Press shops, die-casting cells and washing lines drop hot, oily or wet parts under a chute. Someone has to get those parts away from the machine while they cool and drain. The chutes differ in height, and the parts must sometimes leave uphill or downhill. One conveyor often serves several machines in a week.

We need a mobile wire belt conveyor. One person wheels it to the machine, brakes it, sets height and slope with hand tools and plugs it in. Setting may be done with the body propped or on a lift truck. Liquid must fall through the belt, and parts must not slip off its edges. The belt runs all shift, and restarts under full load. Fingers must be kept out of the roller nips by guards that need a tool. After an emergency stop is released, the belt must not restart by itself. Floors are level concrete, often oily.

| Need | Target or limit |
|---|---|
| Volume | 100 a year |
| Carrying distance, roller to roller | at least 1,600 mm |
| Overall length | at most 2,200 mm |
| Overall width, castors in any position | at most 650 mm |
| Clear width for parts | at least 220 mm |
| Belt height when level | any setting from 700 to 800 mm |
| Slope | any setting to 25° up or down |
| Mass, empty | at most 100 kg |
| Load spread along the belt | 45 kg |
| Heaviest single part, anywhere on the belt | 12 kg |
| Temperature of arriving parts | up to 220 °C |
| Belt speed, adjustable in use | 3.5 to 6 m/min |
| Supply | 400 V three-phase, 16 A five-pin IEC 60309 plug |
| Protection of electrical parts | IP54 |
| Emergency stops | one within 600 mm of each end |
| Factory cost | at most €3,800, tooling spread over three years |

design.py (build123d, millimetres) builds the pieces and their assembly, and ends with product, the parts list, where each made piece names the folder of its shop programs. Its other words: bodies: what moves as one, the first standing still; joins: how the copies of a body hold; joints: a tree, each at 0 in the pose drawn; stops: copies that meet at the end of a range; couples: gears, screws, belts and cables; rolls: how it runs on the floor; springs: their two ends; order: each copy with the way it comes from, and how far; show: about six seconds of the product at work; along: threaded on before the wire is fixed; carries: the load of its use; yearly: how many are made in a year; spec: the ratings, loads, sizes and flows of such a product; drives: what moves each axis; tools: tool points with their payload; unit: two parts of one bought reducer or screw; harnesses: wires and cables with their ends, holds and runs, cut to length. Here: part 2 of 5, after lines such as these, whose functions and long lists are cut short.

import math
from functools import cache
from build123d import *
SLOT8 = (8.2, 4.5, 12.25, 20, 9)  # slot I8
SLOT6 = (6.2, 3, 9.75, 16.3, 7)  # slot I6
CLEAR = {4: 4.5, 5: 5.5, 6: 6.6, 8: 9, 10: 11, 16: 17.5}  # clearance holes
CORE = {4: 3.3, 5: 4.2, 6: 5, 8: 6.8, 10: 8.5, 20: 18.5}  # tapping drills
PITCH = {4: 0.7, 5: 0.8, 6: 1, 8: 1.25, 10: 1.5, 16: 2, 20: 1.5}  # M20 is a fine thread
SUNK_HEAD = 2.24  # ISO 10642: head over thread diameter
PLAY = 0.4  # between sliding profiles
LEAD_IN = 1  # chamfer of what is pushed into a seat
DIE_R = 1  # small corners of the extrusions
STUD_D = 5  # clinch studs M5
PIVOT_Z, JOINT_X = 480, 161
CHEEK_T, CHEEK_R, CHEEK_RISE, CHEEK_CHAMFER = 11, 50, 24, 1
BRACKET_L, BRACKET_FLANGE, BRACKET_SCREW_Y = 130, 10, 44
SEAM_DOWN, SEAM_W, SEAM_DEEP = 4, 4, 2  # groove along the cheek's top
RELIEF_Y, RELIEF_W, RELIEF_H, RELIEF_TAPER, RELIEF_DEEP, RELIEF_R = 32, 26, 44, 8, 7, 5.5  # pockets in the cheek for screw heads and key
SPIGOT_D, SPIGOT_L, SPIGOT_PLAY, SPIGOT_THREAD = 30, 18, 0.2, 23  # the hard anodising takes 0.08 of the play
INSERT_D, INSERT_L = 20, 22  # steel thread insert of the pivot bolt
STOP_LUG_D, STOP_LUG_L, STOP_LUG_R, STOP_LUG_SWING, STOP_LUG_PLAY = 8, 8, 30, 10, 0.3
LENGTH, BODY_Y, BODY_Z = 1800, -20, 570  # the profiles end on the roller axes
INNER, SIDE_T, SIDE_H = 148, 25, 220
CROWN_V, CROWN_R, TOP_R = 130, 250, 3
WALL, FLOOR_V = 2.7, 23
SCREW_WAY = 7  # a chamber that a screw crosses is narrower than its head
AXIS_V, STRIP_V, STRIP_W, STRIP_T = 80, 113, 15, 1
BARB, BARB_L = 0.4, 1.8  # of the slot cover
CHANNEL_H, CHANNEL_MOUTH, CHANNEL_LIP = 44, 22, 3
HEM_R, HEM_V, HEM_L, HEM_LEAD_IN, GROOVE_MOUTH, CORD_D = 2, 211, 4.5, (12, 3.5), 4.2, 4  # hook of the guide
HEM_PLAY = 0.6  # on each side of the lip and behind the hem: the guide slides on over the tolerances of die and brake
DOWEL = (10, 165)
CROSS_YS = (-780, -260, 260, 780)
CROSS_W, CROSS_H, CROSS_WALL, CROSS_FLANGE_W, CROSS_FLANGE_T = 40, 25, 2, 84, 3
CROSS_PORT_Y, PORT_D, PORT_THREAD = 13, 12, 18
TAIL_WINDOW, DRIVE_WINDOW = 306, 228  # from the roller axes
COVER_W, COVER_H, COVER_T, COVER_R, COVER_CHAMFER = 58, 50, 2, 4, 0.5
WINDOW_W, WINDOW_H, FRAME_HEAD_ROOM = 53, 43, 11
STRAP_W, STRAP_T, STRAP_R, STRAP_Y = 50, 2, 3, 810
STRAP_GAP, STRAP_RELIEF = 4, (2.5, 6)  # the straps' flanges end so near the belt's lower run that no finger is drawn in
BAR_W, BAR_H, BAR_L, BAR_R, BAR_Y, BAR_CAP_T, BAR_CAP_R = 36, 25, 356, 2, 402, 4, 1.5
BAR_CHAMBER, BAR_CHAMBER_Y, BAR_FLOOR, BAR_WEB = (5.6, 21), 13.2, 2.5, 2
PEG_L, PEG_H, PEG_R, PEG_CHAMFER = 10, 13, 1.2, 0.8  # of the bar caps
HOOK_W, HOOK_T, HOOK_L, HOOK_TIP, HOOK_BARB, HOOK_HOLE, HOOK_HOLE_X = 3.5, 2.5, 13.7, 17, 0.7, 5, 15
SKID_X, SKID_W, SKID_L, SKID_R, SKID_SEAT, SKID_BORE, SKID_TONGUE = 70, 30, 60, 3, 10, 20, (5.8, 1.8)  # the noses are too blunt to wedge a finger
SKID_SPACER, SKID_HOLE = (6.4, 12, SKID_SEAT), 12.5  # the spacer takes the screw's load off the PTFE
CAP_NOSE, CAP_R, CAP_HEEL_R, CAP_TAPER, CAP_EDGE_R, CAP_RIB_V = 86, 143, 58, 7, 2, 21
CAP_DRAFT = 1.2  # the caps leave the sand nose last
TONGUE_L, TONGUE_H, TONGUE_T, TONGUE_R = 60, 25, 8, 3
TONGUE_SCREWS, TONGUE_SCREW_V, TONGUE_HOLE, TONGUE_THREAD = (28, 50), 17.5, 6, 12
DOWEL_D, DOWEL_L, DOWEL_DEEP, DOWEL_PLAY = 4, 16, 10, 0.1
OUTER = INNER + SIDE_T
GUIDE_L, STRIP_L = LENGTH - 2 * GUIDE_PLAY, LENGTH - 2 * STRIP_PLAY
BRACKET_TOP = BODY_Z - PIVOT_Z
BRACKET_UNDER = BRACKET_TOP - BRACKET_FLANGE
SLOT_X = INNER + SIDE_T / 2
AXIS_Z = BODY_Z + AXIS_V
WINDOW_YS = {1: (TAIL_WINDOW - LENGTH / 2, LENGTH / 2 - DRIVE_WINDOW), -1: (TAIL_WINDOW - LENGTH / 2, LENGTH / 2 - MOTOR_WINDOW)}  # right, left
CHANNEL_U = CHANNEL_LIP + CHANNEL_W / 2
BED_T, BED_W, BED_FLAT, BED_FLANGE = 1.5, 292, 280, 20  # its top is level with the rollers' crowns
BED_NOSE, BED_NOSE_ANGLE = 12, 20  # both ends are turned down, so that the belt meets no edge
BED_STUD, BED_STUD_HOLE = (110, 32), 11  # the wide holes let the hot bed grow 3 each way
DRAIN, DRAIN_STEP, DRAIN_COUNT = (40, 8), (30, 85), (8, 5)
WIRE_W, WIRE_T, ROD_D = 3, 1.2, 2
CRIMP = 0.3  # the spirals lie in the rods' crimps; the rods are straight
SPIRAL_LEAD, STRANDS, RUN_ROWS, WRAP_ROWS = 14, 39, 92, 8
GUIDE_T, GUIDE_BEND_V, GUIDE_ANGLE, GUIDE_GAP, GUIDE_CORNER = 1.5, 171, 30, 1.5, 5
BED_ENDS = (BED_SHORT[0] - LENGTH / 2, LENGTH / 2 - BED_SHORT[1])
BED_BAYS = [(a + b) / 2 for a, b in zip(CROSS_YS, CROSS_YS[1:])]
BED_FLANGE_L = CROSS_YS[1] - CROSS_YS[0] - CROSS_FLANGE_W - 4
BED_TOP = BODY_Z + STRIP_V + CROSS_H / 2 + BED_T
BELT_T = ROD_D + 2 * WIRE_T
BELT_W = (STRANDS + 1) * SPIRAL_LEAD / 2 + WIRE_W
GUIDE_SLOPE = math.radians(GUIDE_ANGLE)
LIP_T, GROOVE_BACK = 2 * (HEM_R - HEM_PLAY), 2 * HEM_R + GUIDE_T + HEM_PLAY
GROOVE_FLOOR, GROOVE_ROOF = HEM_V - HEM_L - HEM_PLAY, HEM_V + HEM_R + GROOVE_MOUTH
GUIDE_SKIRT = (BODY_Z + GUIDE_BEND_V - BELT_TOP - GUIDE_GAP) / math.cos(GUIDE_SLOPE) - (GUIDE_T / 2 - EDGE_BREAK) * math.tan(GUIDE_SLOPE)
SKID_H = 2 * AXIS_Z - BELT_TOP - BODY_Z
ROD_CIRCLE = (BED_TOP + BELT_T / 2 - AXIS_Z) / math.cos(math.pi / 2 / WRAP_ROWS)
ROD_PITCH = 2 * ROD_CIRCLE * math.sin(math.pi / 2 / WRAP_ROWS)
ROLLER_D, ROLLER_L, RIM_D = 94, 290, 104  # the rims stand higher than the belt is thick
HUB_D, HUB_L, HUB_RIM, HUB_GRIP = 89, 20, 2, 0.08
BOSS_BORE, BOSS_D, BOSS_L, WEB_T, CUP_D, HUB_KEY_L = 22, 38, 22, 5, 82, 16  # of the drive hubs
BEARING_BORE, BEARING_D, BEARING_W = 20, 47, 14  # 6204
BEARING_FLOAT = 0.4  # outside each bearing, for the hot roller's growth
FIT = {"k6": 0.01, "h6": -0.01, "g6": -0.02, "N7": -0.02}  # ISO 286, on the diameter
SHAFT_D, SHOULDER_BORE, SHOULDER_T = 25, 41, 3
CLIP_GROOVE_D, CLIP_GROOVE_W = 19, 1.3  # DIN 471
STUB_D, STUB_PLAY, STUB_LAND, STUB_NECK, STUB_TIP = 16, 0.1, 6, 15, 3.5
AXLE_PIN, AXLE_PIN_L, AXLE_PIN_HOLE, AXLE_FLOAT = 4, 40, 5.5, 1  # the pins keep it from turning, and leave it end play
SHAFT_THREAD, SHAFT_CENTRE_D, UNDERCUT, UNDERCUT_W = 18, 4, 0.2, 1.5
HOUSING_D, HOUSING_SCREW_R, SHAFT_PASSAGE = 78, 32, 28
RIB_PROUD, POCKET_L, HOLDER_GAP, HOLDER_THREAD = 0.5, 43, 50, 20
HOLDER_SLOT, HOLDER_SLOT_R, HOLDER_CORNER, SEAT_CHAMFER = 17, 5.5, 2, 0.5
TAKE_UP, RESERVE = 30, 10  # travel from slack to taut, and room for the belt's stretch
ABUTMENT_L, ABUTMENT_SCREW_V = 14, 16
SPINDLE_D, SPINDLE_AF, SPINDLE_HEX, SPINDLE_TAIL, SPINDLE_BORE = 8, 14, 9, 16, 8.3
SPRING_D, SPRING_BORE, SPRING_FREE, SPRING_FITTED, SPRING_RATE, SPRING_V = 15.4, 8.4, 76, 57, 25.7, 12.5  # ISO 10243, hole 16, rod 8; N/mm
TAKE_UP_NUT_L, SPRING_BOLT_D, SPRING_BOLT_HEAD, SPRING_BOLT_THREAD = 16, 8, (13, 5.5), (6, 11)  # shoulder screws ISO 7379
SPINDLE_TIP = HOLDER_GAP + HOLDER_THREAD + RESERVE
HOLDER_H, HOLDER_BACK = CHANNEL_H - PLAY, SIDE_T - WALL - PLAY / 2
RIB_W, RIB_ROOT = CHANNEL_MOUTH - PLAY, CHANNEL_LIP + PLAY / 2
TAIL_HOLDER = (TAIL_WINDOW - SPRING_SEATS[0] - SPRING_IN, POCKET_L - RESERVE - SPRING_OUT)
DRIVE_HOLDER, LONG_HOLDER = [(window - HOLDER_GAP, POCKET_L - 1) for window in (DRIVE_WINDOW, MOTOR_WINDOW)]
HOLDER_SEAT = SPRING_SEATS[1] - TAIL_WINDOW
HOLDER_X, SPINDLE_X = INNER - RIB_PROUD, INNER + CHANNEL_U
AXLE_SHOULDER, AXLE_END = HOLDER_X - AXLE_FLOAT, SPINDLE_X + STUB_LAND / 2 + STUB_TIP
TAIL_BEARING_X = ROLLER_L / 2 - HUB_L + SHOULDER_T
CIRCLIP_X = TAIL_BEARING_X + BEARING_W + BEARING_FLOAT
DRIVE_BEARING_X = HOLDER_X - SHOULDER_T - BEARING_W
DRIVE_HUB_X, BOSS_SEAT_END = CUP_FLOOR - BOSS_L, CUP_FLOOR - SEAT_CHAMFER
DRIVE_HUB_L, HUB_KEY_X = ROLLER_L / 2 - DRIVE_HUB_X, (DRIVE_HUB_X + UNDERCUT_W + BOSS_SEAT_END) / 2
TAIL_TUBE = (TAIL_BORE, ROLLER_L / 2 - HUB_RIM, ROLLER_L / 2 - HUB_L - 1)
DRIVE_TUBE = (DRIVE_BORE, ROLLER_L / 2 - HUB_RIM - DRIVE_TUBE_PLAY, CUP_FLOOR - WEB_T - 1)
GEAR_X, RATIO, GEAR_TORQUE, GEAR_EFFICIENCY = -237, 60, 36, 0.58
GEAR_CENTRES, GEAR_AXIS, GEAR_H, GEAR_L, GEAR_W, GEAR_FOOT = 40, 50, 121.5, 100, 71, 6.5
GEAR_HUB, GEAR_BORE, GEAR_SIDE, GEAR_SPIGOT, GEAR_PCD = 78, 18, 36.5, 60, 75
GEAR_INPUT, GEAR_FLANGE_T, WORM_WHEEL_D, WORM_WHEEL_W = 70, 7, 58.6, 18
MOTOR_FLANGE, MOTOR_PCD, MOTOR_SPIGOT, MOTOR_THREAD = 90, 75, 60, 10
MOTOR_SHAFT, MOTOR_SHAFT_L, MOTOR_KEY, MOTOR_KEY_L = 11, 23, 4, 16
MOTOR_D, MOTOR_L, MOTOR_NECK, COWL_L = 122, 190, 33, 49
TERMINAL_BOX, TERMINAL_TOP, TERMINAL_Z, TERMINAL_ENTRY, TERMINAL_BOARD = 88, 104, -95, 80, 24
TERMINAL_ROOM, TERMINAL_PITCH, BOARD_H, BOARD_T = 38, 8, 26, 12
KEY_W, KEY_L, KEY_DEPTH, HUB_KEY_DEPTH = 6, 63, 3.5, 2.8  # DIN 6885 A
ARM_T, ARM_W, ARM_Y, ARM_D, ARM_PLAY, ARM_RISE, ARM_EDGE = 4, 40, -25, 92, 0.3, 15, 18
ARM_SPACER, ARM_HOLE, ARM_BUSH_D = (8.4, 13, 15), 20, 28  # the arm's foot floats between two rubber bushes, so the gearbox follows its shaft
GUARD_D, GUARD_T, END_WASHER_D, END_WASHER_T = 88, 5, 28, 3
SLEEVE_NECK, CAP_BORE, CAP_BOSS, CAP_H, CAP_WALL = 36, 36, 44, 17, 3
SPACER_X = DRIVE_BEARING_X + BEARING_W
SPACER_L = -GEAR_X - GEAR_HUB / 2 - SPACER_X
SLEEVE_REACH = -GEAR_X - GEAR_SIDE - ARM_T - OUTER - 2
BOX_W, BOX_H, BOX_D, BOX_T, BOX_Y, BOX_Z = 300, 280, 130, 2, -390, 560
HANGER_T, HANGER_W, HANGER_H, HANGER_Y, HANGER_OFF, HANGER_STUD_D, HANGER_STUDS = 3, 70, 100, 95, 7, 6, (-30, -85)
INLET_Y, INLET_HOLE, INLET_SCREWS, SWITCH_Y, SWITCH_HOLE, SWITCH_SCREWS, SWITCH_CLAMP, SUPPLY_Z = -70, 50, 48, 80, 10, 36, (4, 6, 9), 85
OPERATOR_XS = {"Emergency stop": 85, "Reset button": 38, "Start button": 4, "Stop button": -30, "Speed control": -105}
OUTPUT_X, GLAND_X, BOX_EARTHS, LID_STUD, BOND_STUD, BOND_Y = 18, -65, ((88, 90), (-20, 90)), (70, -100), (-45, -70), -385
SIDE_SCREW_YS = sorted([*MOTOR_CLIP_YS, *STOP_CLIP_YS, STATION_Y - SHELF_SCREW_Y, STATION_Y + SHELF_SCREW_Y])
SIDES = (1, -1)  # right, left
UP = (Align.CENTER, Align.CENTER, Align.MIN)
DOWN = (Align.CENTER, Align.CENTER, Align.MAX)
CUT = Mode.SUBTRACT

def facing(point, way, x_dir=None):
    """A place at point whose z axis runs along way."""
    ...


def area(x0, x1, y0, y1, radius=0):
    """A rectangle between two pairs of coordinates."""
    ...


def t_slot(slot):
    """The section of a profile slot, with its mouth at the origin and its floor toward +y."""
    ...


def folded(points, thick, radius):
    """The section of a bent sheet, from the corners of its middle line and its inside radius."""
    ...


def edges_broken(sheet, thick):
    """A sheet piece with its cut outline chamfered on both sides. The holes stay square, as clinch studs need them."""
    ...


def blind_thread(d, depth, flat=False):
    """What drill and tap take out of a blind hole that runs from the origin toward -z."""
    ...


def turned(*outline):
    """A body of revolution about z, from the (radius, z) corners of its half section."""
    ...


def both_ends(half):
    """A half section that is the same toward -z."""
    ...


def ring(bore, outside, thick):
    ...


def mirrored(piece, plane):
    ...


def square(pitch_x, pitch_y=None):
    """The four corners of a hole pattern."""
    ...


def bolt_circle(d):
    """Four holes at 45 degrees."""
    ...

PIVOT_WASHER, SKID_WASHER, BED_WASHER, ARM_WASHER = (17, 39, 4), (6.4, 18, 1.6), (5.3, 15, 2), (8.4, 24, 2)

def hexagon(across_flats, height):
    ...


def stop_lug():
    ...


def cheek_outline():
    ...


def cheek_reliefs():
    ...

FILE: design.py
@cache
def make_tilt_bracket():
    """Upper half of the tilt joint, about the same origin."""
    outline, reliefs, lug, spigot = cheek_outline(), cheek_reliefs(), stop_lug(), (SPIGOT_D - SPIGOT_PLAY) / 2
    with BuildPart() as bracket:
        extrude(outline, amount=CHEEK_T, dir=(1, 0, 0))
        extrude(Plane.XY.offset(BRACKET_UNDER) * area(INNER - JOINT_X, CHEEK_T, -BRACKET_L / 2, BRACKET_L / 2), amount=BRACKET_FLANGE)
        chamfer(bracket.faces().sort_by(Axis.X)[-1].edges(), CHEEK_CHAMFER)
        with Locations((CHEEK_T, 0, BRACKET_TOP - SEAM_DOWN)):
            Box(2 * SEAM_DEEP, BRACKET_L, SEAM_W, align=DOWN, mode=CUT)
        extrude(reliefs, amount=RELIEF_DEEP, dir=(1, 0, 0), mode=CUT)
        with Locations(*[(SLOT_X - JOINT_X, e * BRACKET_SCREW_Y, BRACKET_UNDER) for e in SIDES]):
            Cylinder(CLEAR[8] / 2, BRACKET_FLANGE, align=UP, mode=CUT)
        with Locations(facing((0, 0, 0), (-1, 0, 0))):
            add(turned((0, 0), (spigot, 0), (spigot, SPIGOT_L - LEAD_IN), (spigot - LEAD_IN, SPIGOT_L), (0, SPIGOT_L)))
            with Locations((0, 0, SPIGOT_L)):
                add(blind_thread(INSERT_D, SPIGOT_THREAD, flat=True), mode=CUT)
        extrude(lug, amount=STOP_LUG_L, dir=(-1, 0, 0))
    return bracket.part


# ---------------------------------------------------------------- frame, drawn for the right side
def side_outline(inset=0.0):
    """The outside of the side profile, or what lies inset within it."""
    with BuildSketch() as outline:
        with Locations((SIDE_T - CROWN_R, CROWN_V)):
            Circle(CROWN_R - inset)
        add(area(inset, SIDE_T, CROWN_V, SIDE_H - inset), mode=Mode.INTERSECT)
        add(area(inset, SIDE_T - inset, inset, CROWN_V))
        if not inset:
            fillet(outline.vertices().group_by(Axis.Y)[-1].sort_by(Axis.X)[-1], TOP_R)
    return outline.sketch


def side_section():
    low, high = AXIS_V - CHANNEL_H / 2, AXIS_V + CHANNEL_H / 2
    with BuildSketch() as chambers:
        add(area(0, SIDE_T, FLOOR_V, low - WALL))
        add(area(0, SIDE_T - SLOT6[2] - WALL, STRIP_V - SCREW_WAY / 2, STRIP_V + SCREW_WAY / 2))
        add(area(0, SIDE_T, STRIP_V + SLOT6[3] / 2 + WALL, GROOVE_FLOOR - WALL))
        add(side_outline(WALL), mode=Mode.INTERSECT)
        with Locations(DOWEL):
            Rectangle(2 * SIDE_T, WALL, mode=CUT)
            Circle(DOWEL_D / 2 + WALL, mode=CUT)
    with BuildSketch() as section:
        add(side_outline())
        add(chambers.sketch, mode=CUT)
        with Locations(DOWEL):
            Circle((DOWEL_D + DOWEL_PLAY) / 2, mode=CUT)
        with Locations((SIDE_T / 2, 0)):
            add(t_slot(SLOT8), mode=CUT)
        with Locations(Location((SIDE_T, STRIP_V), 90)):
            add(t_slot(SLOT6), mode=CUT)
        add(area(CHANNEL_LIP, SIDE_T - WALL, low, high), mode=CUT)  # channel of the roller holders
        add(area(0, CHANNEL_LIP, AXIS_V - CHANNEL_MOUTH / 2, AXIS_V + CHANNEL_MOUTH / 2), mode=CUT)
        add(area(0, GROOVE_BACK, GROOVE_FLOOR, GROOVE_ROOF), mode=CUT)  # groove of the guide's hem
        add(area(HEM_PLAY, HEM_PLAY + LIP_T, GROOVE_FLOOR, HEM_V + HEM_PLAY))  # the lip that it hangs on
        with Locations((HEM_R, HEM_V + HEM_PLAY)):
            Circle(LIP_T / 2)
    return section.sketch


def window_outline(play=0.0):
    return area((play - WINDOW_W) / 2, (WINDOW_W - play) / 2, (play - WINDOW_H) / 2, (WINDOW_H - play) / 2, COVER_R)


def side_profile(windows):
    with BuildPart() as side:
        extrude(Plane.XZ * side_section(), amount=LENGTH / 2, both=True)
        with Locations(*[facing((SIDE_T, y + e * CROSS_PORT_Y, STRIP_V), (1, 0, 0)) for y in CROSS_YS for e in SIDES]):
            CounterBoreHole(CLEAR[6] / 2, FRAME_HEAD_ROOM / 2, SLOT6[2])
        with BuildSketch(Plane.YZ.offset(SIDE_T)):
            with Locations(*[(y, AXIS_V) for y in windows]):
                add(window_outline())
        extrude(amount=-WALL, mode=CUT)
        with Locations(*[facing((0, y, AXIS_V + e * ABUTMENT_SCREW_V), (1, 0, 0)) for y in windows for e in SIDES]):
            Hole(CLEAR[5] / 2, CHANNEL_LIP)
        with Locations(*[facing((0, e * (LENGTH / 2 - y), TONGUE_SCREW_V), (-1, 0, 0)) for y in TONGUE_SCREWS for e in SIDES]):
            add(blind_thread(5, TONGUE_THREAD), mode=CUT)
    return side.part


def make_right_side():
    return side_profile(WINDOW_YS[1])


def make_left_side():
    with BuildPart() as side:
        add(mirrored(side_profile(WINDOW_YS[-1]), Plane.YZ))
        with Locations(facing((-SIDE_T, LENGTH / 2, AXIS_V), (1, 0, 0))):
            Hole(SHAFT_PASSAGE / 2)  # the drive shaft passes
        with Locations(*[facing((-SIDE_T, y - BODY_Y, TONGUE_SCREW_V), (-1, 0, 0)) for y in SIDE_SCREW_YS]):
            add(blind_thread(5, TONGUE_THREAD), mode=CUT)  # for the cable clips and the stop bracket
    return side.part


def cross_section():
    with BuildSketch() as section:
        RectangleRounded(CROSS_W, CROSS_H, DIE_R)
        add(area(-CROSS_FLANGE_W / 2, CROSS_FLANGE_W / 2, CROSS_H / 2 - CROSS_FLANGE_T, CROSS_H / 2))
        add(area(CROSS_WALL - CROSS_W / 2, CROSS_W / 2 - CROSS_WALL, CROSS_WALL - CROSS_H / 2, CROSS_H / 2 - CROSS_FLANGE_T, DIE_R), mode=CUT)
        with Locations(*[(e * CROSS_PORT_Y, 0) for e in SIDES]):
            Circle(PORT_D / 2)
            Circle(CORE[6] / 2, mode=CUT)
    return section.sketch


@cache
def make_cross_member():
    with BuildPart() as member:
        extrude(Plane.YZ * cross_section(), amount=INNER, both=True)
        with Locations(*[facing((s * INNER, e * CROSS_PORT_Y, 0), (s, 0, 0)) for s in SIDES for e in SIDES]):
            Hole(3, PORT_THREAD)  # M6
        with Locations(*[(s * BED_STUD[0], s * BED_STUD[1]) for s in SIDES]):
            Hole(BED_STUD_HOLE / 2)
    return member.part


def slot_cover_section():
    mouth, lip = SLOT6[0] / 2, SLOT6[1]
    with BuildSketch() as section:
        Polygon((0, 0), (STRIP_T, 0), (STRIP_T, (STRIP_W - STRIP_T) / 2), (STRIP_T / 2, STRIP_W / 2), (0, STRIP_W / 2), (0, mouth), (-lip, mouth),
                (-lip, mouth + BARB), (-lip - BARB_L, mouth - BARB), (-lip - BARB_L, mouth - STRIP_T), (0, mouth - STRIP_T), align=None)
        mirror(about=Plane.XZ)
    return section.sketch


@cache
def make_slot_cover():
    """Snaps into the outer slot, over the frame screws."""
    with BuildPart() as strip:
        extrude(Plane.XZ * slot_cover_section(), amount=STRIP_L / 2, both=True)
    return strip.part


def bed_holes():
    with BuildSketch() as holes:
        with Locations(*[(0, y) for y in BED_BAYS]):
            with GridLocations(*DRAIN_STEP, *DRAIN_COUNT):
                SlotOverall(*DRAIN, rotation=90)
        with Locations(*[(s * BED_STUD[0], y + s * BED_STUD[1]) for y in CROSS_YS for s in SIDES]):
            Circle(STUD_D / 2)
    return holes.sketch


def make_bed():
    """Its top lies on z = 0. Flanges stiffen it between the cross members"""
    edge = (BED_W - BED_T) / 2
    channel = folded([(-edge, -BED_FLANGE), (-edge, -BED_T / 2), (edge, -BED_T / 2), (edge, -BED_FLANGE)], BED_T, BED_T)
    tail, drive = [Vector(y, -BED_T / 2) for y in BED_ENDS]
    nose = Vector(BED_NOSE, 0)
    lengthwise = folded([tail - nose.rotate(Axis.Z, BED_NOSE_ANGLE), tail, drive, drive + nose.rotate(Axis.Z, -BED_NOSE_ANGLE)], BED_T, BED_T)
    with BuildPart() as bed:
        extrude(Plane.YZ * lengthwise, amount=BED_FLAT / 2, both=True)
        for y in BED_BAYS:
            extrude(Plane.XZ.offset(-y) * channel, amount=BED_FLANGE_L / 2, both=True)
        extrude(bed_holes(), amount=BED_T, both=True, mode=CUT)
    return bed.part


def hem_lead_ins():
    """The corners that are cut off both ends of the hem's edge, which lies on y = 0."""
    long, high = HEM_LEAD_IN
    with BuildSketch() as corners:
        Polygon((GUIDE_L / 2 - long, 0), (GUIDE_L / 2, 0), (GUIDE_L / 2, high), align=None)
        mirror(about=Plane.YZ)
    return corners.sketch


@cache
def make_guide():
    lead_ins = hem_lead_ins()
    edge = (-GUIDE_T / 2 - GUIDE_SKIRT * math.sin(GUIDE_SLOPE), GUIDE_BEND_V - GUIDE_SKIRT * math.cos(GUIDE_SLOPE))
    with BuildPart() as guide:
        with BuildSketch(Plane.XZ):
            with Locations((HEM_R, HEM_V)):  # the hem hangs on the crest of the profile's lip
                Circle(HEM_R + GUIDE_T)
                Circle(HEM_R, mode=CUT)
            add(area(-SIDE_T, SIDE_T, 0, HEM_V), mode=CUT)
            add(area(2 * HEM_R, 2 * HEM_R + GUIDE_T, HEM_V - HEM_L, HEM_V))
            add(folded([(-GUIDE_T / 2, HEM_V), (-GUIDE_T / 2, GUIDE_BEND_V), edge], GUIDE_T, GUIDE_T))
        extrude(amount=GUIDE_L / 2, both=True)
        fillet(guide.faces().sort_by(Axis.Z)[0].edges().sort_by(SortBy.LENGTH)[:2], GUIDE_CORNER)
        extrude(Pos(HEM_R, 0, HEM_V - HEM_L) * (Plane.YZ * lead_ins), amount=GROOVE_BACK, dir=(1, 0, 0), mode=CUT)
    return edges_broken(guide.part, GUIDE_T)


@cache
def make_guide_cord():
    """Pressed in past the hem's crest, it keeps the guide down and swarf out."""
    return turned((0, 0), (CORD_D / 2, 0), (CORD_D / 2, LENGTH), (0, LENGTH))


CAP_LEAN = math.tan(math.radians(CAP_DRAFT))


def end_cap_outline():
    centre_v = SIDE_H - math.sqrt(CAP_R**2 - (CAP_R - CAP_NOSE) ** 2)
    rise = CAP_LEAN * CAP_HEEL_R
    heel = CAP_NOSE - CAP_R + math.sqrt(CAP_R**2 - (centre_v - rise) ** 2)
    with BuildSketch() as outline:
        with BuildLine():
            Polyline((0, SIDE_H), (0, 0), (heel, rise))
            RadiusArc((0, SIDE_H), (heel, rise), CAP_R)
        make_face()
        fillet(outline.vertices().sort_by(Axis.X)[-1], CAP_HEEL_R)
    return Plane.YZ * outline.sketch


@cache
def end_cap_wedge():
    """What is cast ahead of the joint face: the side profile's face carried on round the roller, and a rib along the lower edge."""
    outline, nose = end_cap_outline(), CAP_NOSE + 1
    taper = nose * math.tan(math.radians(CAP_TAPER))
    with BuildSketch(Plane.XZ) as beyond:
        add(area(0, 2 * SIDE_T, -1, SIDE_H + 1))
        add(area(0, SIDE_T, -1, CROWN_V), mode=CUT)
        with Locations((SIDE_T - CROWN_R, CROWN_V)):
            Circle(CROWN_R, mode=CUT)
    with BuildPart() as rib:
        extrude(outline, amount=SIDE_T, both=True)
        with BuildSketch():
            Polygon((-TONGUE_T, 0), (taper + CAP_EDGE_R, 0), (taper + CAP_EDGE_R, nose), (taper, nose), (-TONGUE_T, TONGUE_T), align=None)
        extrude(amount=AXIS_V, mode=Mode.INTERSECT)
        split(bisect_by=Plane((-TONGUE_T, 0, CAP_RIB_V), z_dir=(-1, (taper + TONGUE_T) / nose + CAP_LEAN, 1)), keep=Keep.BOTTOM)  # its top slopes at 45 degrees
    with BuildPart() as wedge:
        extrude(outline, amount=SIDE_T + 1, dir=(1, 0, 0))
        extrude(beyond.sketch, amount=nose, dir=(-CAP_LEAN, 1, 0), mode=CUT)  # outer face and crown
        with BuildSketch():
            Polygon((0, 0), (taper, nose), (0, nose), align=None)
        extrude(amount=SIDE_H, mode=CUT)  # the inner face leads parts in
        rim = [face for face in wedge.faces() if abs(face.normal_at().X) < 0.01 and face.center().Y > 1]
        fillet([edge for face in rim for edge in face.edges() if abs(edge.tangent_at(0.5).X) < 0.9], CAP_EDGE_R)
        add(rib.part)
    return wedge.part


def tongue_outline():
    with BuildSketch() as outline:
        Polygon((0, 0), (0, TONGUE_H), (-TONGUE_L, TONGUE_H - CAP_LEAN * TONGUE_L), (-TONGUE_L, CAP_LEAN * TONGUE_L), align=None)
        fillet(outline.vertices().group_by(Axis.X)[0], TONGUE_R)
    return Plane.YZ * outline.sketch


def nose_pocket():
    """Takes the holder's nose."""
    with BuildSketch() as pocket:
        with Locations((0, AXIS_V)):
            SlotOverall(2 * POCKET_L, CHANNEL_H)
    return Plane.YZ * pocket.sketch


@cache
def make_end_cap_a():
    """It lies against the profile's end at y = 0, and its tongue against the profile's inner face."""
    wedge, tongue, pocket = end_cap_wedge(), tongue_outline(), nose_pocket()
    with BuildPart() as cap:
        add(wedge)
        extrude(tongue, amount=TONGUE_T, dir=(-1, 0, 0))
        extrude(pocket, amount=SIDE_T - WALL, dir=(1, 0, 0), mode=CUT)
        with Locations(*[facing((0, -y, TONGUE_SCREW_V), (1, 0, 0)) for y in TONGUE_SCREWS]):
            Hole(TONGUE_HOLE / 2)
        with Locations(facing((DOWEL[0], 0, DOWEL[1]), (0, -1, 0))):
            Hole(DOWEL_D / 2, DOWEL_DEEP)
    return cap.part


def make_end_cap_b():
    return mirrored(make_end_cap_a(), Plane.XZ)


def make_drive_end_cap():
    with BuildPart() as cap:
        add(make_end_cap_b())
        with Locations(facing((SIDE_T, 0, AXIS_V), (1, 0, 0))):
            Hole(SHAFT_PASSAGE / 2)  # the drive shaft passes
    return cap.part


def cover_outline():
    return area(-COVER_W / 2, COVER_W / 2, -COVER_H / 2, COVER_H / 2, COVER_R)


@cache
def make_access_cover():
    """Lies on the profile's face at z = 0; its back sits in the window."""
    with BuildPart() as cover:
        extrude(cover_outline(), amount=COVER_T)
        chamfer(cover.edges().group_by(Axis.Z)[-1], COVER_CHAMFER)
        extrude(window_outline(PLAY), amount=-WALL)
        with Locations((0, -ABUTMENT_SCREW_V, COVER_T)):
            CounterSinkHole(CLEAR[5] / 2, SUNK_HEAD * 5 / 2, counter_sink_angle=90)
    return cover.part


def folded_strap():
    """Between the side profiles both its edges are folded up, as finger guards under the belt"""
    edge, top, (notch, deep) = (STRAP_W - STRAP_T) / 2, STRAP_T + SKID_H - STRAP_GAP, STRAP_RELIEF
    channel = folded([(-edge, top), (-edge, STRAP_T / 2), (edge, STRAP_T / 2), (edge, top)], STRAP_T, STRAP_T)
    with BuildPart() as strap:
        with BuildSketch():
            RectangleRounded(2 * OUTER, STRAP_W, STRAP_R)
            with Locations(*[(0, e * STRAP_W / 2) for e in SIDES]):
                Rectangle(2 * INNER, 2 * deep, mode=CUT)
        extrude(amount=STRAP_T)
        extrude(Plane.YZ * channel, amount=INNER - notch, both=True)
        with Locations(*[(s * SLOT_X, 0) for s in SIDES]):
            Hole(CLEAR[6] / 2)
    return strap.part


@cache
def make_tie_strap():
    return edges_broken(folded_strap(), STRAP_T)


def return_bar_section():
    with BuildSketch() as section:
        RectangleRounded(BAR_W, BAR_H, BAR_R)
        with Locations(Location((0, BAR_H / 2), 180)):
            add(t_slot(SLOT6), mode=CUT)
        with Locations(*[(e * BAR_CHAMBER_Y, 0) for e in SIDES]):
            RectangleRounded(*BAR_CHAMBER, DIE_R, mode=CUT)
        add(area(-SCREW_WAY / 2, SCREW_WAY / 2, BAR_FLOOR - BAR_H / 2, BAR_H / 2 - SLOT6[2] - BAR_WEB, DIE_R), mode=CUT)
    return section.sketch


@cache
def make_return_bar():
    with BuildPart() as bar:
        extrude(Plane.YZ * return_bar_section(), amount=BAR_L / 2, both=True)
        with Locations(*[(s * SLOT_X, 0) for s in SIDES]):
            Hole(CLEAR[6] / 2)
        with Locations(*square(BAR_L - 2 * HOOK_HOLE_X, 2 * BAR_CHAMBER_Y)):
            Hole(HOOK_HOLE / 2)
    return bar.part


@cache
def make_bar_cap():
    """Two pegs centre it in the bar's chambers; four hooks snap into the bar's holes."""
    wall = BAR_CHAMBER[1] / 2
    with BuildPart() as cap:
        with BuildSketch():
            RectangleRounded(BAR_W, BAR_H, BAR_R)
        extrude(amount=BAR_CAP_T)
        fillet(cap.edges().group_by(Axis.Z)[-1], BAR_CAP_R)
        with BuildSketch():
            with Locations(*[(e * BAR_CHAMBER_Y, 0) for e in SIDES]):
                RectangleRounded(BAR_CHAMBER[0] - PLAY, PEG_H, PEG_R)
        extrude(amount=-PEG_L)
        chamfer(cap.edges().group_by(Axis.Z)[0], PEG_CHAMFER)
        with BuildSketch(*[Plane.YZ.offset(e * BAR_CHAMBER_Y) for e in SIDES]):
            Polygon((wall, 0), (wall - HOOK_T, 0), (wall - HOOK_T, -HOOK_TIP), (wall - PLAY, -HOOK_TIP), (wall + HOOK_BARB, -HOOK_L - PLAY), (wall + HOOK_BARB, -HOOK_L),
                    (wall, -HOOK_L), align=None)
            mirror(about=Plane.YZ)
        extrude(amount=HOOK_W / 2, both=True)
    return cap.part


def skid_outline():
    return area(-SKID_W / 2, SKID_W / 2, -SKID_L / 2, SKID_L / 2)


@cache
def make_return_skid():
    """Carries the belt's lower run"""
    with BuildPart() as skid:
        extrude(skid_outline(), amount=SKID_H)
        fillet(skid.edges().filter_by(Axis.X).group_by(Axis.Z)[-1], SKID_R)
        Box(SKID_W, *SKID_TONGUE, align=DOWN)  # tongue in the bar's slot
        with Locations((0, 0, SKID_H)):
            CounterBoreHole(SKID_HOLE / 2, SKID_BORE / 2, SKID_H - SKID_SEAT)
    return skid.part


# ---------------------------------------------------------------- belt
def spiral(hand):
    """One row of the weave: flat wire coiled round two cross rods."""
    advance, reach = hand * SPIRAL_LEAD / 4, (ROD_PITCH + ROD_D) / 2 - CRIMP
    with BuildPart() as half_turn:
        with BuildSketch(Plane.XY.offset(ROD_D / 2)):
            Polygon(*[(e * advance + w * WIRE_W / 2, e * reach) for e, w in ((-1, -1), (-1, 1), (1, 1), (1, -1))], align=None)
        extrude(amount=WIRE_T)
        with BuildSketch(Plane.YZ.offset(advance)):  # the bend round the rod has three facets
            Polygon(*both_ends([(reach + WIRE_T, ROD_D / 2), (reach, BELT_T / 2)]), align=None)
        extrude(amount=WIRE_W / 2, both=True)
    with BuildPart() as coil:
        with Locations(*[Location(((2 * k - STRANDS) * advance, 0, 0), (180 * k, 0, 0)) for k in range(STRANDS)]):
            add(half_turn.part)
    return coil.solid()


def make_mesh_belt():
    """The endless balanced weave as it lies on both rollers: right- and left-hand spirals in turn, a rod through each pair."""
    rods = [Vector(0, LENGTH * ((k + 0.5) / RUN_ROWS - 0.5), BED_TOP + BELT_T / 2 - AXIS_Z) for k in range(RUN_ROWS)]
    rods += [Vector(0, LENGTH / 2) + Vector(0, 0, ROD_CIRCLE).rotate(Axis.X, -180 * (k + 0.5) / WRAP_ROWS) for k in range(WRAP_ROWS)]
    rods += [-rod for rod in rods]
    with BuildPart() as rod:
        Cylinder(ROD_D / 2, BELT_W, rotation=(0, 90, 0))
    spirals, wires = [spiral(hand) for hand in SIDES], []
    for k, (a, b) in enumerate(zip(rods, rods[1:] + rods[:1])):
        row = Location((a + b) / 2, (math.degrees(math.atan2(b.Z - a.Z, b.Y - a.Y)), 0, 0))
        wires += [(spirals[k % 2], row), (rod.solid(), Location(a))]
    return Compound([Solid(wire.wrapped.Moved(at.wrapped)) for wire, at in wires])


def make_workpiece():
    """A die-cast flange of the kind that the belt carries"""
    return turned((9, 0), (30, 0), (30, 7), (18, 9), (16, 24), (9, 24))


# ---------------------------------------------------------------- rollers and their holders
def holder_outline(heel, nose):
    with BuildSketch() as outline:
        add(area(-heel, nose - HOLDER_H / 2, -HOLDER_H / 2, HOLDER_H / 2))
        chamfer(outline.vertices().group_by(Axis.X)[0], HOLDER_CORNER)
        with Locations((nose - HOLDER_H / 2, 0)):
            Circle(HOLDER_H / 2)
    return Plane.YZ * outline.sketch


def holder_slot(heel):
    """The spindle's tip runs in it, and stops at its end."""
    return Plane.YZ * area(HOLDER_THREAD - heel, SPINDLE_TIP + TAKE_UP - HOLDER_GAP - heel, -HOLDER_SLOT / 2, HOLDER_SLOT / 2, HOLDER_SLOT_R)


def slide(outline):
    """What runs in the profile's channel, with a rib in its mouth. x = 0 is the profile's inner face."""
    with BuildPart() as blank:
        extrude(Pos(-RIB_PROUD, 0, 0) * outline, amount=RIB_PROUD + HOLDER_BACK, dir=(1, 0, 0))
        with Locations(*[(0, 0, e * (RIB_W + CHANNEL_H) / 2) for e in SIDES]):
            Box(2 * RIB_ROOT, LENGTH, CHANNEL_H, mode=CUT)  # rebates for the channel's lips
    return blank.part


def spring_room():
    return Plane.YZ * area(-TAIL_WINDOW, HOLDER_SEAT, -CHANNEL_H / 2, CHANNEL_H / 2)


@cache
def make_tail_holder():
    """The origin is on the roller axis. Its rib runs on over the springs, covers them, and stops on the nut before they are solid"""
    blank, room, (d, long) = slide(holder_outline(*TAIL_HOLDER)), spring_room(), SPRING_BOLT_THREAD
    with BuildPart() as holder:
        add(blank)
        extrude(Pos(CHANNEL_LIP, 0, 0) * room, amount=SIDE_T, dir=(1, 0, 0), mode=CUT)
        with Locations(*[facing((CHANNEL_U, HOLDER_SEAT, e * SPRING_V), (0, -1, 0)) for e in SIDES]):
            add(blind_thread(d, long + 2 * PITCH[d]), mode=CUT)
        with Locations(facing((-RIB_PROUD, 0, 0), (-1, 0, 0))):
            CounterSinkHole(STUB_D / 2, STUB_D / 2 + SEAT_CHAMFER, counter_sink_angle=90)
        with Locations((CHANNEL_U, 0)):
            Hole(AXLE_PIN / 2)
    return holder.part


def take_up_nut_outline():
    return Plane.YZ * area(-TAKE_UP_NUT_L / 2, TAKE_UP_NUT_L / 2, -HOLDER_H / 2, HOLDER_H / 2)


@cache
def make_take_up_nut():
    """Runs on the spindle, and the spring bolts slide through it"""
    blank = slide(take_up_nut_outline())
    with BuildPart() as nut:
        add(blank)
        with Locations(facing((CHANNEL_U, 0, 0), (0, 1, 0))):
            Hole(SPINDLE_D / 2)  # M8
        with Locations(*[facing((CHANNEL_U, 0, e * SPRING_V), (0, 1, 0)) for e in SIDES]):
            Hole(SPINDLE_BORE / 2)
    return nut.part


def housing_holder(heel, nose):
    """With the spindle's thread, the shaft's passage and the screws of the bearing housing. The origin is on the roller axis."""
    blank, slot = slide(holder_outline(heel, nose)), holder_slot(heel)
    with BuildPart() as holder:
        add(blank)
        extrude(slot, amount=SIDE_T, both=True, mode=CUT)
        with Locations(facing((CHANNEL_U, -heel, 0), (0, -1, 0))):
            Hole(SPINDLE_D / 2, HOLDER_THREAD + 1)  # M8
        with Locations(Plane.YZ):
            Hole(SHAFT_PASSAGE / 2)
        with Locations(*[facing((HOLDER_BACK, e * HOUSING_SCREW_R, 0), (1, 0, 0)) for e in SIDES]):
            CounterSinkHole(CLEAR[6] / 2, SUNK_HEAD * 6 / 2, counter_sink_angle=90)
    return holder.part


def make_drive_holder():
    return housing_holder(*DRIVE_HOLDER)


def make_long_drive_holder():
    return housing_holder(*LONG_HOLDER)


def abutment_outline():
    return Plane.YZ * area(-ABUTMENT_L / 2, ABUTMENT_L / 2, -HOLDER_H / 2, HOLDER_H / 2)


@cache
def make_abutment():
    """Fixed in the channel behind the window; the spindle's hexagon bears on it."""
    with BuildPart() as block:
        extrude(Pos(CHANNEL_LIP, 0, 0) * abutment_outline(), amount=HOLDER_BACK - CHANNEL_LIP)
        with Locations(facing((CHANNEL_U, 0, 0), (0, 1, 0))):
            Hole(SPINDLE_BORE / 2)
        with Locations(*[facing((0, 0, e * ABUTMENT_SCREW_V), (1, 0, 0)) for e in SIDES]):
            Hole(2.5)  # M5; the lower one also takes the cover's screw
    return block.part


@cache
def make_spindle():
    """M8 at both ends. The origin is in the middle of the abutment, the holder lies toward +z."""
    r, flat, low, high = SPINDLE_D / 2, SPINDLE_AF / 2 - 0.2, ABUTMENT_L / 2, ABUTMENT_L / 2 + SPINDLE_HEX
    with BuildPart() as spindle:
        add(turned((0, -SPINDLE_TAIL), (r - LEAD_IN, -SPINDLE_TAIL), (r, LEAD_IN - SPINDLE_TAIL), (r, low), (flat, low), (flat + 1.5, low + 0.9), (flat + 1.5, high - 0.9),
                   (flat, high), (r, high), (r, SPINDLE_TIP - LEAD_IN), (r - LEAD_IN, SPINDLE_TIP), (0, SPINDLE_TIP)))
        with Locations((0, 0, -SPINDLE_TAIL)):
            add(hexagon(SPINDLE_AF, SPINDLE_TAIL + SPINDLE_TIP), mode=Mode.INTERSECT)  # the bar's flats
    return spindle.part


def roller_tube(bore, end, floor):
    """Bored at each end for a hub."""
    r, seat = ROLLER_D / 2, HUB_D / 2
    return turned(*both_ends([(r, end - SEAT_CHAMFER), (r - SEAT_CHAMFER, end), (seat + SEAT_CHAMFER, end), (seat, end - SEAT_CHAMFER), (seat, floor), (bore / 2, floor)]))


def make_drive_tube():
    """Knurled to grip a hot or oily belt. It is left softer than the belt's wire: it is the wearing piece, and is pressed off its hubs to be renewed."""
    return roller_tube(*DRIVE_TUBE)


def make_tail_tube():
    return roller_tube(*TAIL_TUBE)


def hub_outside(start, end):
    """The corners of a hub's press seat with its lead-in, and of the rim that guides the belt's edge."""
    r, rim, under = (HUB_D + HUB_GRIP) / 2, RIM_D / 2, end - HUB_RIM
    return [(r - 0.5, start), (r, start + 2), (r, under), (rim - SEAT_CHAMFER, under), (rim, under + SEAT_CHAMFER), (rim, end - SEAT_CHAMFER), (rim - SEAT_CHAMFER, end)]

@cache
def make_tail_hub():
    """Pressed into the tube up to its rim; housing seat 6204, N7, open toward +z."""
    seat = (BEARING_D + FIT["N7"]) / 2
    return turned((SHOULDER_BORE / 2, 0), *hub_outside(0, HUB_L), (seat + SEAT_CHAMFER, HUB_L), (seat, HUB_L - SEAT_CHAMFER), (seat, SHOULDER_T), (SHOULDER_BORE / 2, SHOULDER_T))


@cache
def make_drive_hub():
    """A cup round the bearing housing, open toward +z, knurled and pressed into the tube; keyed hub 22 H7, with the keyway toward +x"""
    bore, boss, cup, web = BOSS_BORE / 2, BOSS_D / 2, CUP_D / 2, BOSS_L - WEB_T
    with BuildPart() as hub:
        add(turned((bore, SEAT_CHAMFER), (bore + SEAT_CHAMFER, 0), (boss - LEAD_IN, 0), (boss, LEAD_IN), (boss, web), *hub_outside(web, DRIVE_HUB_L),
                   (cup + SEAT_CHAMFER, DRIVE_HUB_L), (cup, DRIVE_HUB_L - SEAT_CHAMFER), (cup, BOSS_L), (bore + SEAT_CHAMFER, BOSS_L), (bore, BOSS_L - SEAT_CHAMFER)))
        extrude(area(0, bore + HUB_KEY_DEPTH, -KEY_W / 2, KEY_W / 2), amount=BOSS_L, mode=CUT)
    return hub.part


def make_tail_axle():
    """Shaft seats 6204, g6, with grooves for circlips DIN 471; each stub is relieved on both sides of its land."""
    seat, root, groove = (BEARING_BORE + FIT["g6"]) / 2, CLIP_GROOVE_D / 2, CIRCLIP_X
    land, neck, near, far = (STUB_D - STUB_PLAY) / 2, STUB_NECK / 2, SPINDLE_X - STUB_LAND / 2, SPINDLE_X + STUB_LAND / 2
    half = [(SHAFT_D / 2, TAIL_BEARING_X), (seat, TAIL_BEARING_X), (seat, groove), (root, groove), (root, groove + CLIP_GROOVE_W), (seat, groove + CLIP_GROOVE_W),
            (seat, AXLE_SHOULDER - LEAD_IN), (seat - 0.3, AXLE_SHOULDER), (neck, AXLE_SHOULDER), (neck, near), (land, near), (land, far), (neck, AXLE_END), (0, AXLE_END)]
    with BuildPart() as axle:
        add(turned(*both_ends(half)))
        with Locations(*[facing((0, 0, s * SPINDLE_X), (1, 0, 0)) for s in SIDES]):
            Hole(AXLE_PIN_HOLE / 2)
    return axle.part


SHAFT_ENDS = (-DRIVE_BEARING_X - BEARING_W - 1, -GEAR_X + GEAR_HUB / 2 - 2)
SHAFT_STEP = SPACER_X + SPACER_L - UNDERCUT_W
KEYWAYS = [(GEAR_BORE, -GEAR_X, KEY_L), *[(BOSS_BORE, s * HUB_KEY_X, HUB_KEY_L) for s in SIDES]]  # seat, middle, length


def keyway(d, middle, length):
    """Its floor, in a seat of diameter d."""
    with BuildSketch() as slot:
        with Locations((0, middle)):
            SlotOverall(length, KEY_W, rotation=90)
    return Plane.YZ.offset(d / 2 - KEY_DEPTH) * slot.sketch


def make_drive_shaft(stock=0):
    """Keyed seats 22 k6 for the hubs and shaft seats 6204, k6; toward +z a keyed shaft 18 h6 for the gearbox's hollow shaft. The keyways lie toward +x.

    All five seats are ground between centres, each up to a relief; stock is what they have on them until then."""
    boss, seat, hub = [(d + FIT[fit]) / 2 + stock for d, fit in ((BOSS_BORE, "k6"), (BEARING_BORE, "k6"), (GEAR_BORE, "h6"))]
    (start, end), free, slots = SHAFT_ENDS, BEARING_BORE / 2 - UNDERCUT, [keyway(*sizes) for sizes in KEYWAYS]

    def relief(d, z, r):
        return [(d / 2 - UNDERCUT, z), (d / 2 - UNDERCUT, z + UNDERCUT_W), (r, z + UNDERCUT_W)]

    shoulders = [(SHAFT_D / 2, DRIVE_HUB_X), *relief(BOSS_BORE, DRIVE_HUB_X, boss), (boss, BOSS_SEAT_END - LEAD_IN - 2 * stock), (boss - 0.5 - stock, BOSS_SEAT_END),
                 *relief(BEARING_BORE, BOSS_SEAT_END, seat)]
    with BuildPart() as shaft:
        add(turned((0, start + SHAFT_CENTRE_D / 2 / math.tan(math.radians(30))), (SHAFT_CENTRE_D / 2, start), (seat - 0.5 - stock, start), (seat, start + LEAD_IN + 2 * stock),
                   *[(r, -z) for r, z in reversed(shoulders)], *shoulders, (seat, SPACER_X - stock), (free, SPACER_X + UNDERCUT), (free, SHAFT_STEP),
                   *relief(GEAR_BORE, SHAFT_STEP, hub), (hub, end - LEAD_IN - stock), (hub - LEAD_IN - stock, end), (0, end)))
        for slot in slots:
            extrude(slot, amount=KEY_W, dir=(1, 0, 0), mode=CUT)
        with Locations((0, 0, end)):
            add(blind_thread(6, SHAFT_THREAD), mode=CUT)
    return shaft.part


def make_shaft_spacer():
    """The end screw draws the gearbox's hub against it, and it against the bearing's inner ring"""
    return ring(BEARING_BORE, SHAFT_D, SPACER_L)


@cache
def make_bearing_housing():
    """Screwed to the holder at z = 0, it reaches into the roller's end; housing seat 6204."""
    seat, top, floor = BEARING_D / 2, SHOULDER_T + BEARING_W, SHOULDER_T - BEARING_FLOAT
    with BuildPart() as housing:
        add(turned((SHOULDER_BORE / 2, 0), (HOUSING_D / 2, 0), (HOUSING_D / 2, top - 1), (HOUSING_D / 2 - 1, top), (seat + SEAT_CHAMFER, top),
                   (seat, top - SEAT_CHAMFER), (seat, floor), (SHOULDER_BORE / 2, floor)))
        with Locations(*[(e * HOUSING_SCREW_R, 0) for e in SIDES]):
            Hole(3)  # M6
    return housing.part


# ---------------------------------------------------------------- gearmotor
# The gearbox is drawn as it hangs: its output runs along x through the origin, its worm along y below it.
GEAR_INPUT_AT = facing((0, -GEAR_INPUT, -GEAR_CENTRES), (0, 1, 0), (1, 0, 0))


def make_gearbox_housing():
    with BuildPart() as housing:
        with Locations((0, 0, GEAR_AXIS)):
            Box(43, GEAR_L, GEAR_H, align=DOWN)
        with Locations((0, 0, GEAR_AXIS), (0, 0, GEAR_AXIS - GEAR_H + GEAR_FOOT)):
            Box(GEAR_W, GEAR_L, GEAR_FOOT, align=DOWN)  # feet
        with Locations(*square(60, 70)):
            Hole(3.25)
        with Locations(Plane.YZ):
            Cylinder(33.5, 2 * GEAR_SIDE)
            Cylinder(GEAR_SPIGOT / 2, GEAR_HUB - 0.4)
            with Locations(*bolt_circle(GEAR_PCD)):
                Cylinder(7.8, 2 * GEAR_SIDE)
                with Locations((0, 0, GEAR_SIDE), (0, 0, -GEAR_SIDE)):
                    Cylinder(3, 18, mode=CUT)  # M6
        with Locations(GEAR_INPUT_AT):
            Cylinder(20, GEAR_INPUT - GEAR_L / 2, align=UP)
            Cylinder(MOTOR_FLANGE / 2, GEAR_FLANGE_T, align=UP)
            Cylinder(MOTOR_SPIGOT / 2, 3, align=UP, mode=CUT)
            Cylinder(10.7, GEAR_INPUT + GEAR_L / 2 - 6, align=UP, mode=CUT)
            with Locations(*bolt_circle(MOTOR_PCD)):
                Cylinder(CLEAR[5] / 2, GEAR_FLANGE_T, align=UP, mode=CUT)
        with Locations(Plane.YZ):
            Hole(14.6)
            Cylinder(WORM_WHEEL_D / 2 + 0.2, WORM_WHEEL_W + PLAY, mode=CUT)
    return housing.part


def make_gearbox_hollow_shaft():
    with BuildPart() as shaft:
        with Locations(Plane.YZ):
            Cylinder(14.4, GEAR_HUB)
            Cylinder(WORM_WHEEL_D / 2, WORM_WHEEL_W)
        for s in SIDES:
            with Locations(facing((s * GEAR_HUB / 2, 0, 0), (s, 0, 0))):
                CounterSinkHole(GEAR_BORE / 2, GEAR_BORE / 2 + SEAT_CHAMFER, counter_sink_angle=90)
        Box(GEAR_HUB, KEY_W, GEAR_BORE / 2 + HUB_KEY_DEPTH, align=UP, mode=CUT)
    return shaft.part


def make_gearbox_worm():
    """Along z from the motor's flange face."""
    with BuildPart() as worm:
        add(turned((MOTOR_SHAFT / 2, 2.7), (10.5, 2.7), (10.5, GEAR_INPUT + GEAR_L / 2 - 6.3), (0, GEAR_INPUT + GEAR_L / 2 - 6.3),
                   (0, MOTOR_SHAFT_L + 1), (MOTOR_SHAFT / 2, MOTOR_SHAFT_L + 1)))
        extrude(area(-MOTOR_KEY / 2, MOTOR_KEY / 2, 0, MOTOR_SHAFT / 2 + 1.8), amount=MOTOR_SHAFT_L + 1, mode=CUT)
    return worm.part


BOARD_SEAT = Pos(0, TERMINAL_ENTRY - TERMINAL_ROOM / 2, TERMINAL_Z + TERMINAL_BOARD)


def make_motor_housing():
    """The flange's face lies on z = 0, the shaft points to +z, the terminal box to +y."""
    with BuildPart() as housing:
        with BuildSketch(Plane.XY.offset(-MOTOR_NECK)):
            Circle(0.44 * MOTOR_D)
            with PolarLocations(0.45 * MOTOR_D, 36):
                Rectangle(0.1 * MOTOR_D, 2.5)  # fins
        extrude(amount=MOTOR_NECK + COWL_L - MOTOR_L)
        add(turned((0, -MOTOR_NECK - 16), (0.48 * MOTOR_D, -MOTOR_NECK - 16), (0.48 * MOTOR_D, -MOTOR_NECK), (MOTOR_FLANGE / 2, 10 - MOTOR_NECK),
                   (MOTOR_FLANGE / 2, 0), (MOTOR_SPIGOT / 2, 0), (MOTOR_SPIGOT / 2, 2.5), (0, 2.5)))
        with BuildSketch(Plane((0, TERMINAL_TOP, TERMINAL_Z), (1, 0, 0), (0, -1, 0))):
            RectangleRounded(TERMINAL_BOX, TERMINAL_BOX, 8)
        extrude(amount=TERMINAL_TOP - 0.3 * MOTOR_D)
        with BuildSketch(Plane((0, TERMINAL_TOP, TERMINAL_Z), (1, 0, 0), (0, -1, 0))):
            RectangleRounded(TERMINAL_BOX + 4, TERMINAL_BOX + 4, 10)
        extrude(amount=8)  # its lid
        with Locations((0, TERMINAL_ENTRY, TERMINAL_Z)):
            Box(TERMINAL_BOX - 16, TERMINAL_ROOM, TERMINAL_BOX - 16, mode=CUT)
            Cylinder(8, TERMINAL_BOX / 2, align=DOWN, mode=CUT)  # M16 for the gland
        with Locations(BOARD_SEAT * Pos(TERMINAL_PITCH, 0)):
            Box(13, BOARD_H, BOARD_T, align=Align.MIN)  # earth boss
        with Locations(*bolt_circle(MOTOR_PCD)):
            Hole(2.5, MOTOR_THREAD)  # M5
        Hole(MOTOR_SHAFT / 2 + 0.1)
    return housing.part


def make_motor_terminal_board():
    """Three poles, U, V and W, beside the housing's earth boss."""
    with BuildPart() as board:
        with Locations(BOARD_SEAT * Pos(-2 * TERMINAL_PITCH, 0)):
            Box(3 * TERMINAL_PITCH, BOARD_H, BOARD_T, align=Align.MIN)
    return board.part


def make_motor_cowl():
    with BuildPart() as cowl:
        with Locations((0, 0, -MOTOR_L)):
            Cylinder(MOTOR_D / 2, COWL_L, align=UP)
        fillet(cowl.edges().group_by(Axis.Z)[0], 7)
        with Locations((0, 0, 3 - MOTOR_L)):
            Cylinder(0.47 * MOTOR_D, COWL_L, align=UP, mode=CUT)
        with BuildSketch(Plane.XY.offset(-MOTOR_L)):
            for r in range(46, 12, -8):
                Circle(r)
                Circle(r - 5, mode=CUT)
            with PolarLocations(0, 3):
                Rectangle(MOTOR_D, 5, mode=CUT)
        extrude(amount=3, mode=CUT)  # air grille
    return cowl.part


def make_motor_shaft():
    with BuildPart() as shaft:
        with Locations((0, 0, MOTOR_SHAFT_L)):
            Cylinder(MOTOR_SHAFT / 2, MOTOR_SHAFT_L + MOTOR_L - 14, align=DOWN)
        extrude(Plane.XY.offset(4) * area(-MOTOR_KEY / 2, MOTOR_KEY / 2, 0, MOTOR_SHAFT / 2 + 1.5), amount=MOTOR_KEY_L)  # key
        with Locations((0, 0, COWL_L / 2 - MOTOR_L)):
            Cylinder(14, 22)
            with PolarLocations(30, 7):
                Box(38, 3, 22)  # fan
    return shaft.part


ARM_SLOT = -GEAR_X - GEAR_SIDE - SLOT_X
ARM_NECK, ARM_TOE = ARM_RISE - AXIS_V, ARM_SLOT + ARM_EDGE
ARM_DROP = ARM_WASHER[2] + ARM_SPACER[2] / 2  # from the side profile to the middle of the foot


def arm_plate():
    """What lies on the gearbox's side, on its spigot, down to the neck."""
    with BuildSketch() as plate:
        Circle(ARM_D / 2)
        Polygon((ARM_Y - ARM_W / 2, 0), (ARM_Y - ARM_W / 2, ARM_NECK), (ARM_Y + ARM_W / 2, ARM_NECK), bolt_circle(ARM_D)[1], align=None)
        Circle((GEAR_SPIGOT + ARM_PLAY) / 2, mode=CUT)
        with Locations(*bolt_circle(GEAR_PCD)):
            Circle(CLEAR[6] / 2, mode=CUT)
    return plate.sketch


def make_torque_arm():
    """Lies on the gearbox's inner face at x = 0, about the shaft; its foot reaches under the side profile."""
    foot = -AXIS_V - ARM_DROP
    with BuildPart() as arm:
        extrude(Plane.YZ * arm_plate(), amount=ARM_T, dir=(1, 0, 0))
        extrude(Plane.XZ.offset(-ARM_Y) * folded([(ARM_T / 2, ARM_NECK), (ARM_T / 2, foot), (ARM_TOE, foot)], ARM_T, ARM_T), amount=ARM_W / 2, both=True)
        with Locations((ARM_SLOT, ARM_Y)):
            Hole(ARM_HOLE / 2)
    return arm.part


@cache
def make_arm_bush():
    """One of two; their necks meet at z = 0, in the middle of the arm's foot."""
    _, bore, long = ARM_SPACER
    return turned((bore / 2, 0), (ARM_HOLE / 2, 0), (ARM_HOLE / 2, ARM_T / 2), (ARM_BUSH_D / 2, ARM_T / 2), (ARM_BUSH_D / 2, long / 2), (bore / 2, long / 2))


def guard(*outline):
    with BuildPart() as body:
        add(turned(*outline))
        with Locations(*bolt_circle(GEAR_PCD)):
            Hole(CLEAR[6] / 2)
    return body.part


def make_shaft_sleeve():
    """Covers the shaft between the torque arm and the frame."""
    bore, neck, long = SHAFT_PASSAGE / 2, SLEEVE_NECK / 2, SLEEVE_REACH
    return guard((bore, 0), (GUARD_D / 2, 0), (GUARD_D / 2, GUARD_T - 1), (GUARD_D / 2 - 1, GUARD_T), (neck, GUARD_T), (neck, long - 1), (neck - 1, long), (bore, long))


def make_shaft_cap():
    """Sits on the gearbox's outer spigot, over the end screw."""
    spigot, recess, boss, bore = GEAR_SPIGOT / 2 + 0.1, GEAR_HUB / 2 - GEAR_SIDE, CAP_BOSS / 2, CAP_BORE / 2
    return guard((spigot, 0), (GUARD_D / 2, 0), (GUARD_D / 2, GUARD_T - 1), (GUARD_D / 2 - 1, GUARD_T), (boss, GUARD_T), (boss, CAP_H - 2), (boss - 2, CAP_H),
                 (0, CAP_H), (0, CAP_H - CAP_WALL), (bore, CAP_H - CAP_WALL), (bore, recess), (spigot, recess))


def make_end_washer():
    return ring(CLEAR[6], END_WASHER_D, END_WASHER_T)


# ---------------------------------------------------------------- control box
# Frames on its walls: z points out of the box, from the wall's outer face.
TOP_WALL = {name: facing((x, BOX_H / 2, BOX_D / 2), (0, 1, 0), (1, 0, 0)) for name, x in OPERATOR_XS.items()}
SUPPLY_WALL, END_WALL = [facing((s * BOX_W / 2, 0, BOX_D / 2), (s, 0, 0), (0, 0, -s)) for s in SIDES]
GLAND_WALL, *EARTH_WALL = [facing((x, -BOX_H / 2, z), (0, -1, 0), (1, 0, 0)) for x, z in ((GLAND_X, BOX_D / 2), *BOX_EARTHS)]
INLET_AT, SWITCH_AT = Pos(BOX_D / 2 - SUPPLY_Z, INLET_Y), Pos(BOX_D / 2 - SUPPLY_Z, SWITCH_Y)
BACK_STUDS = [(e * HANGER_Y, BODY_Z - BOX_Z + v) for e in SIDES for v in HANGER_STUDS]
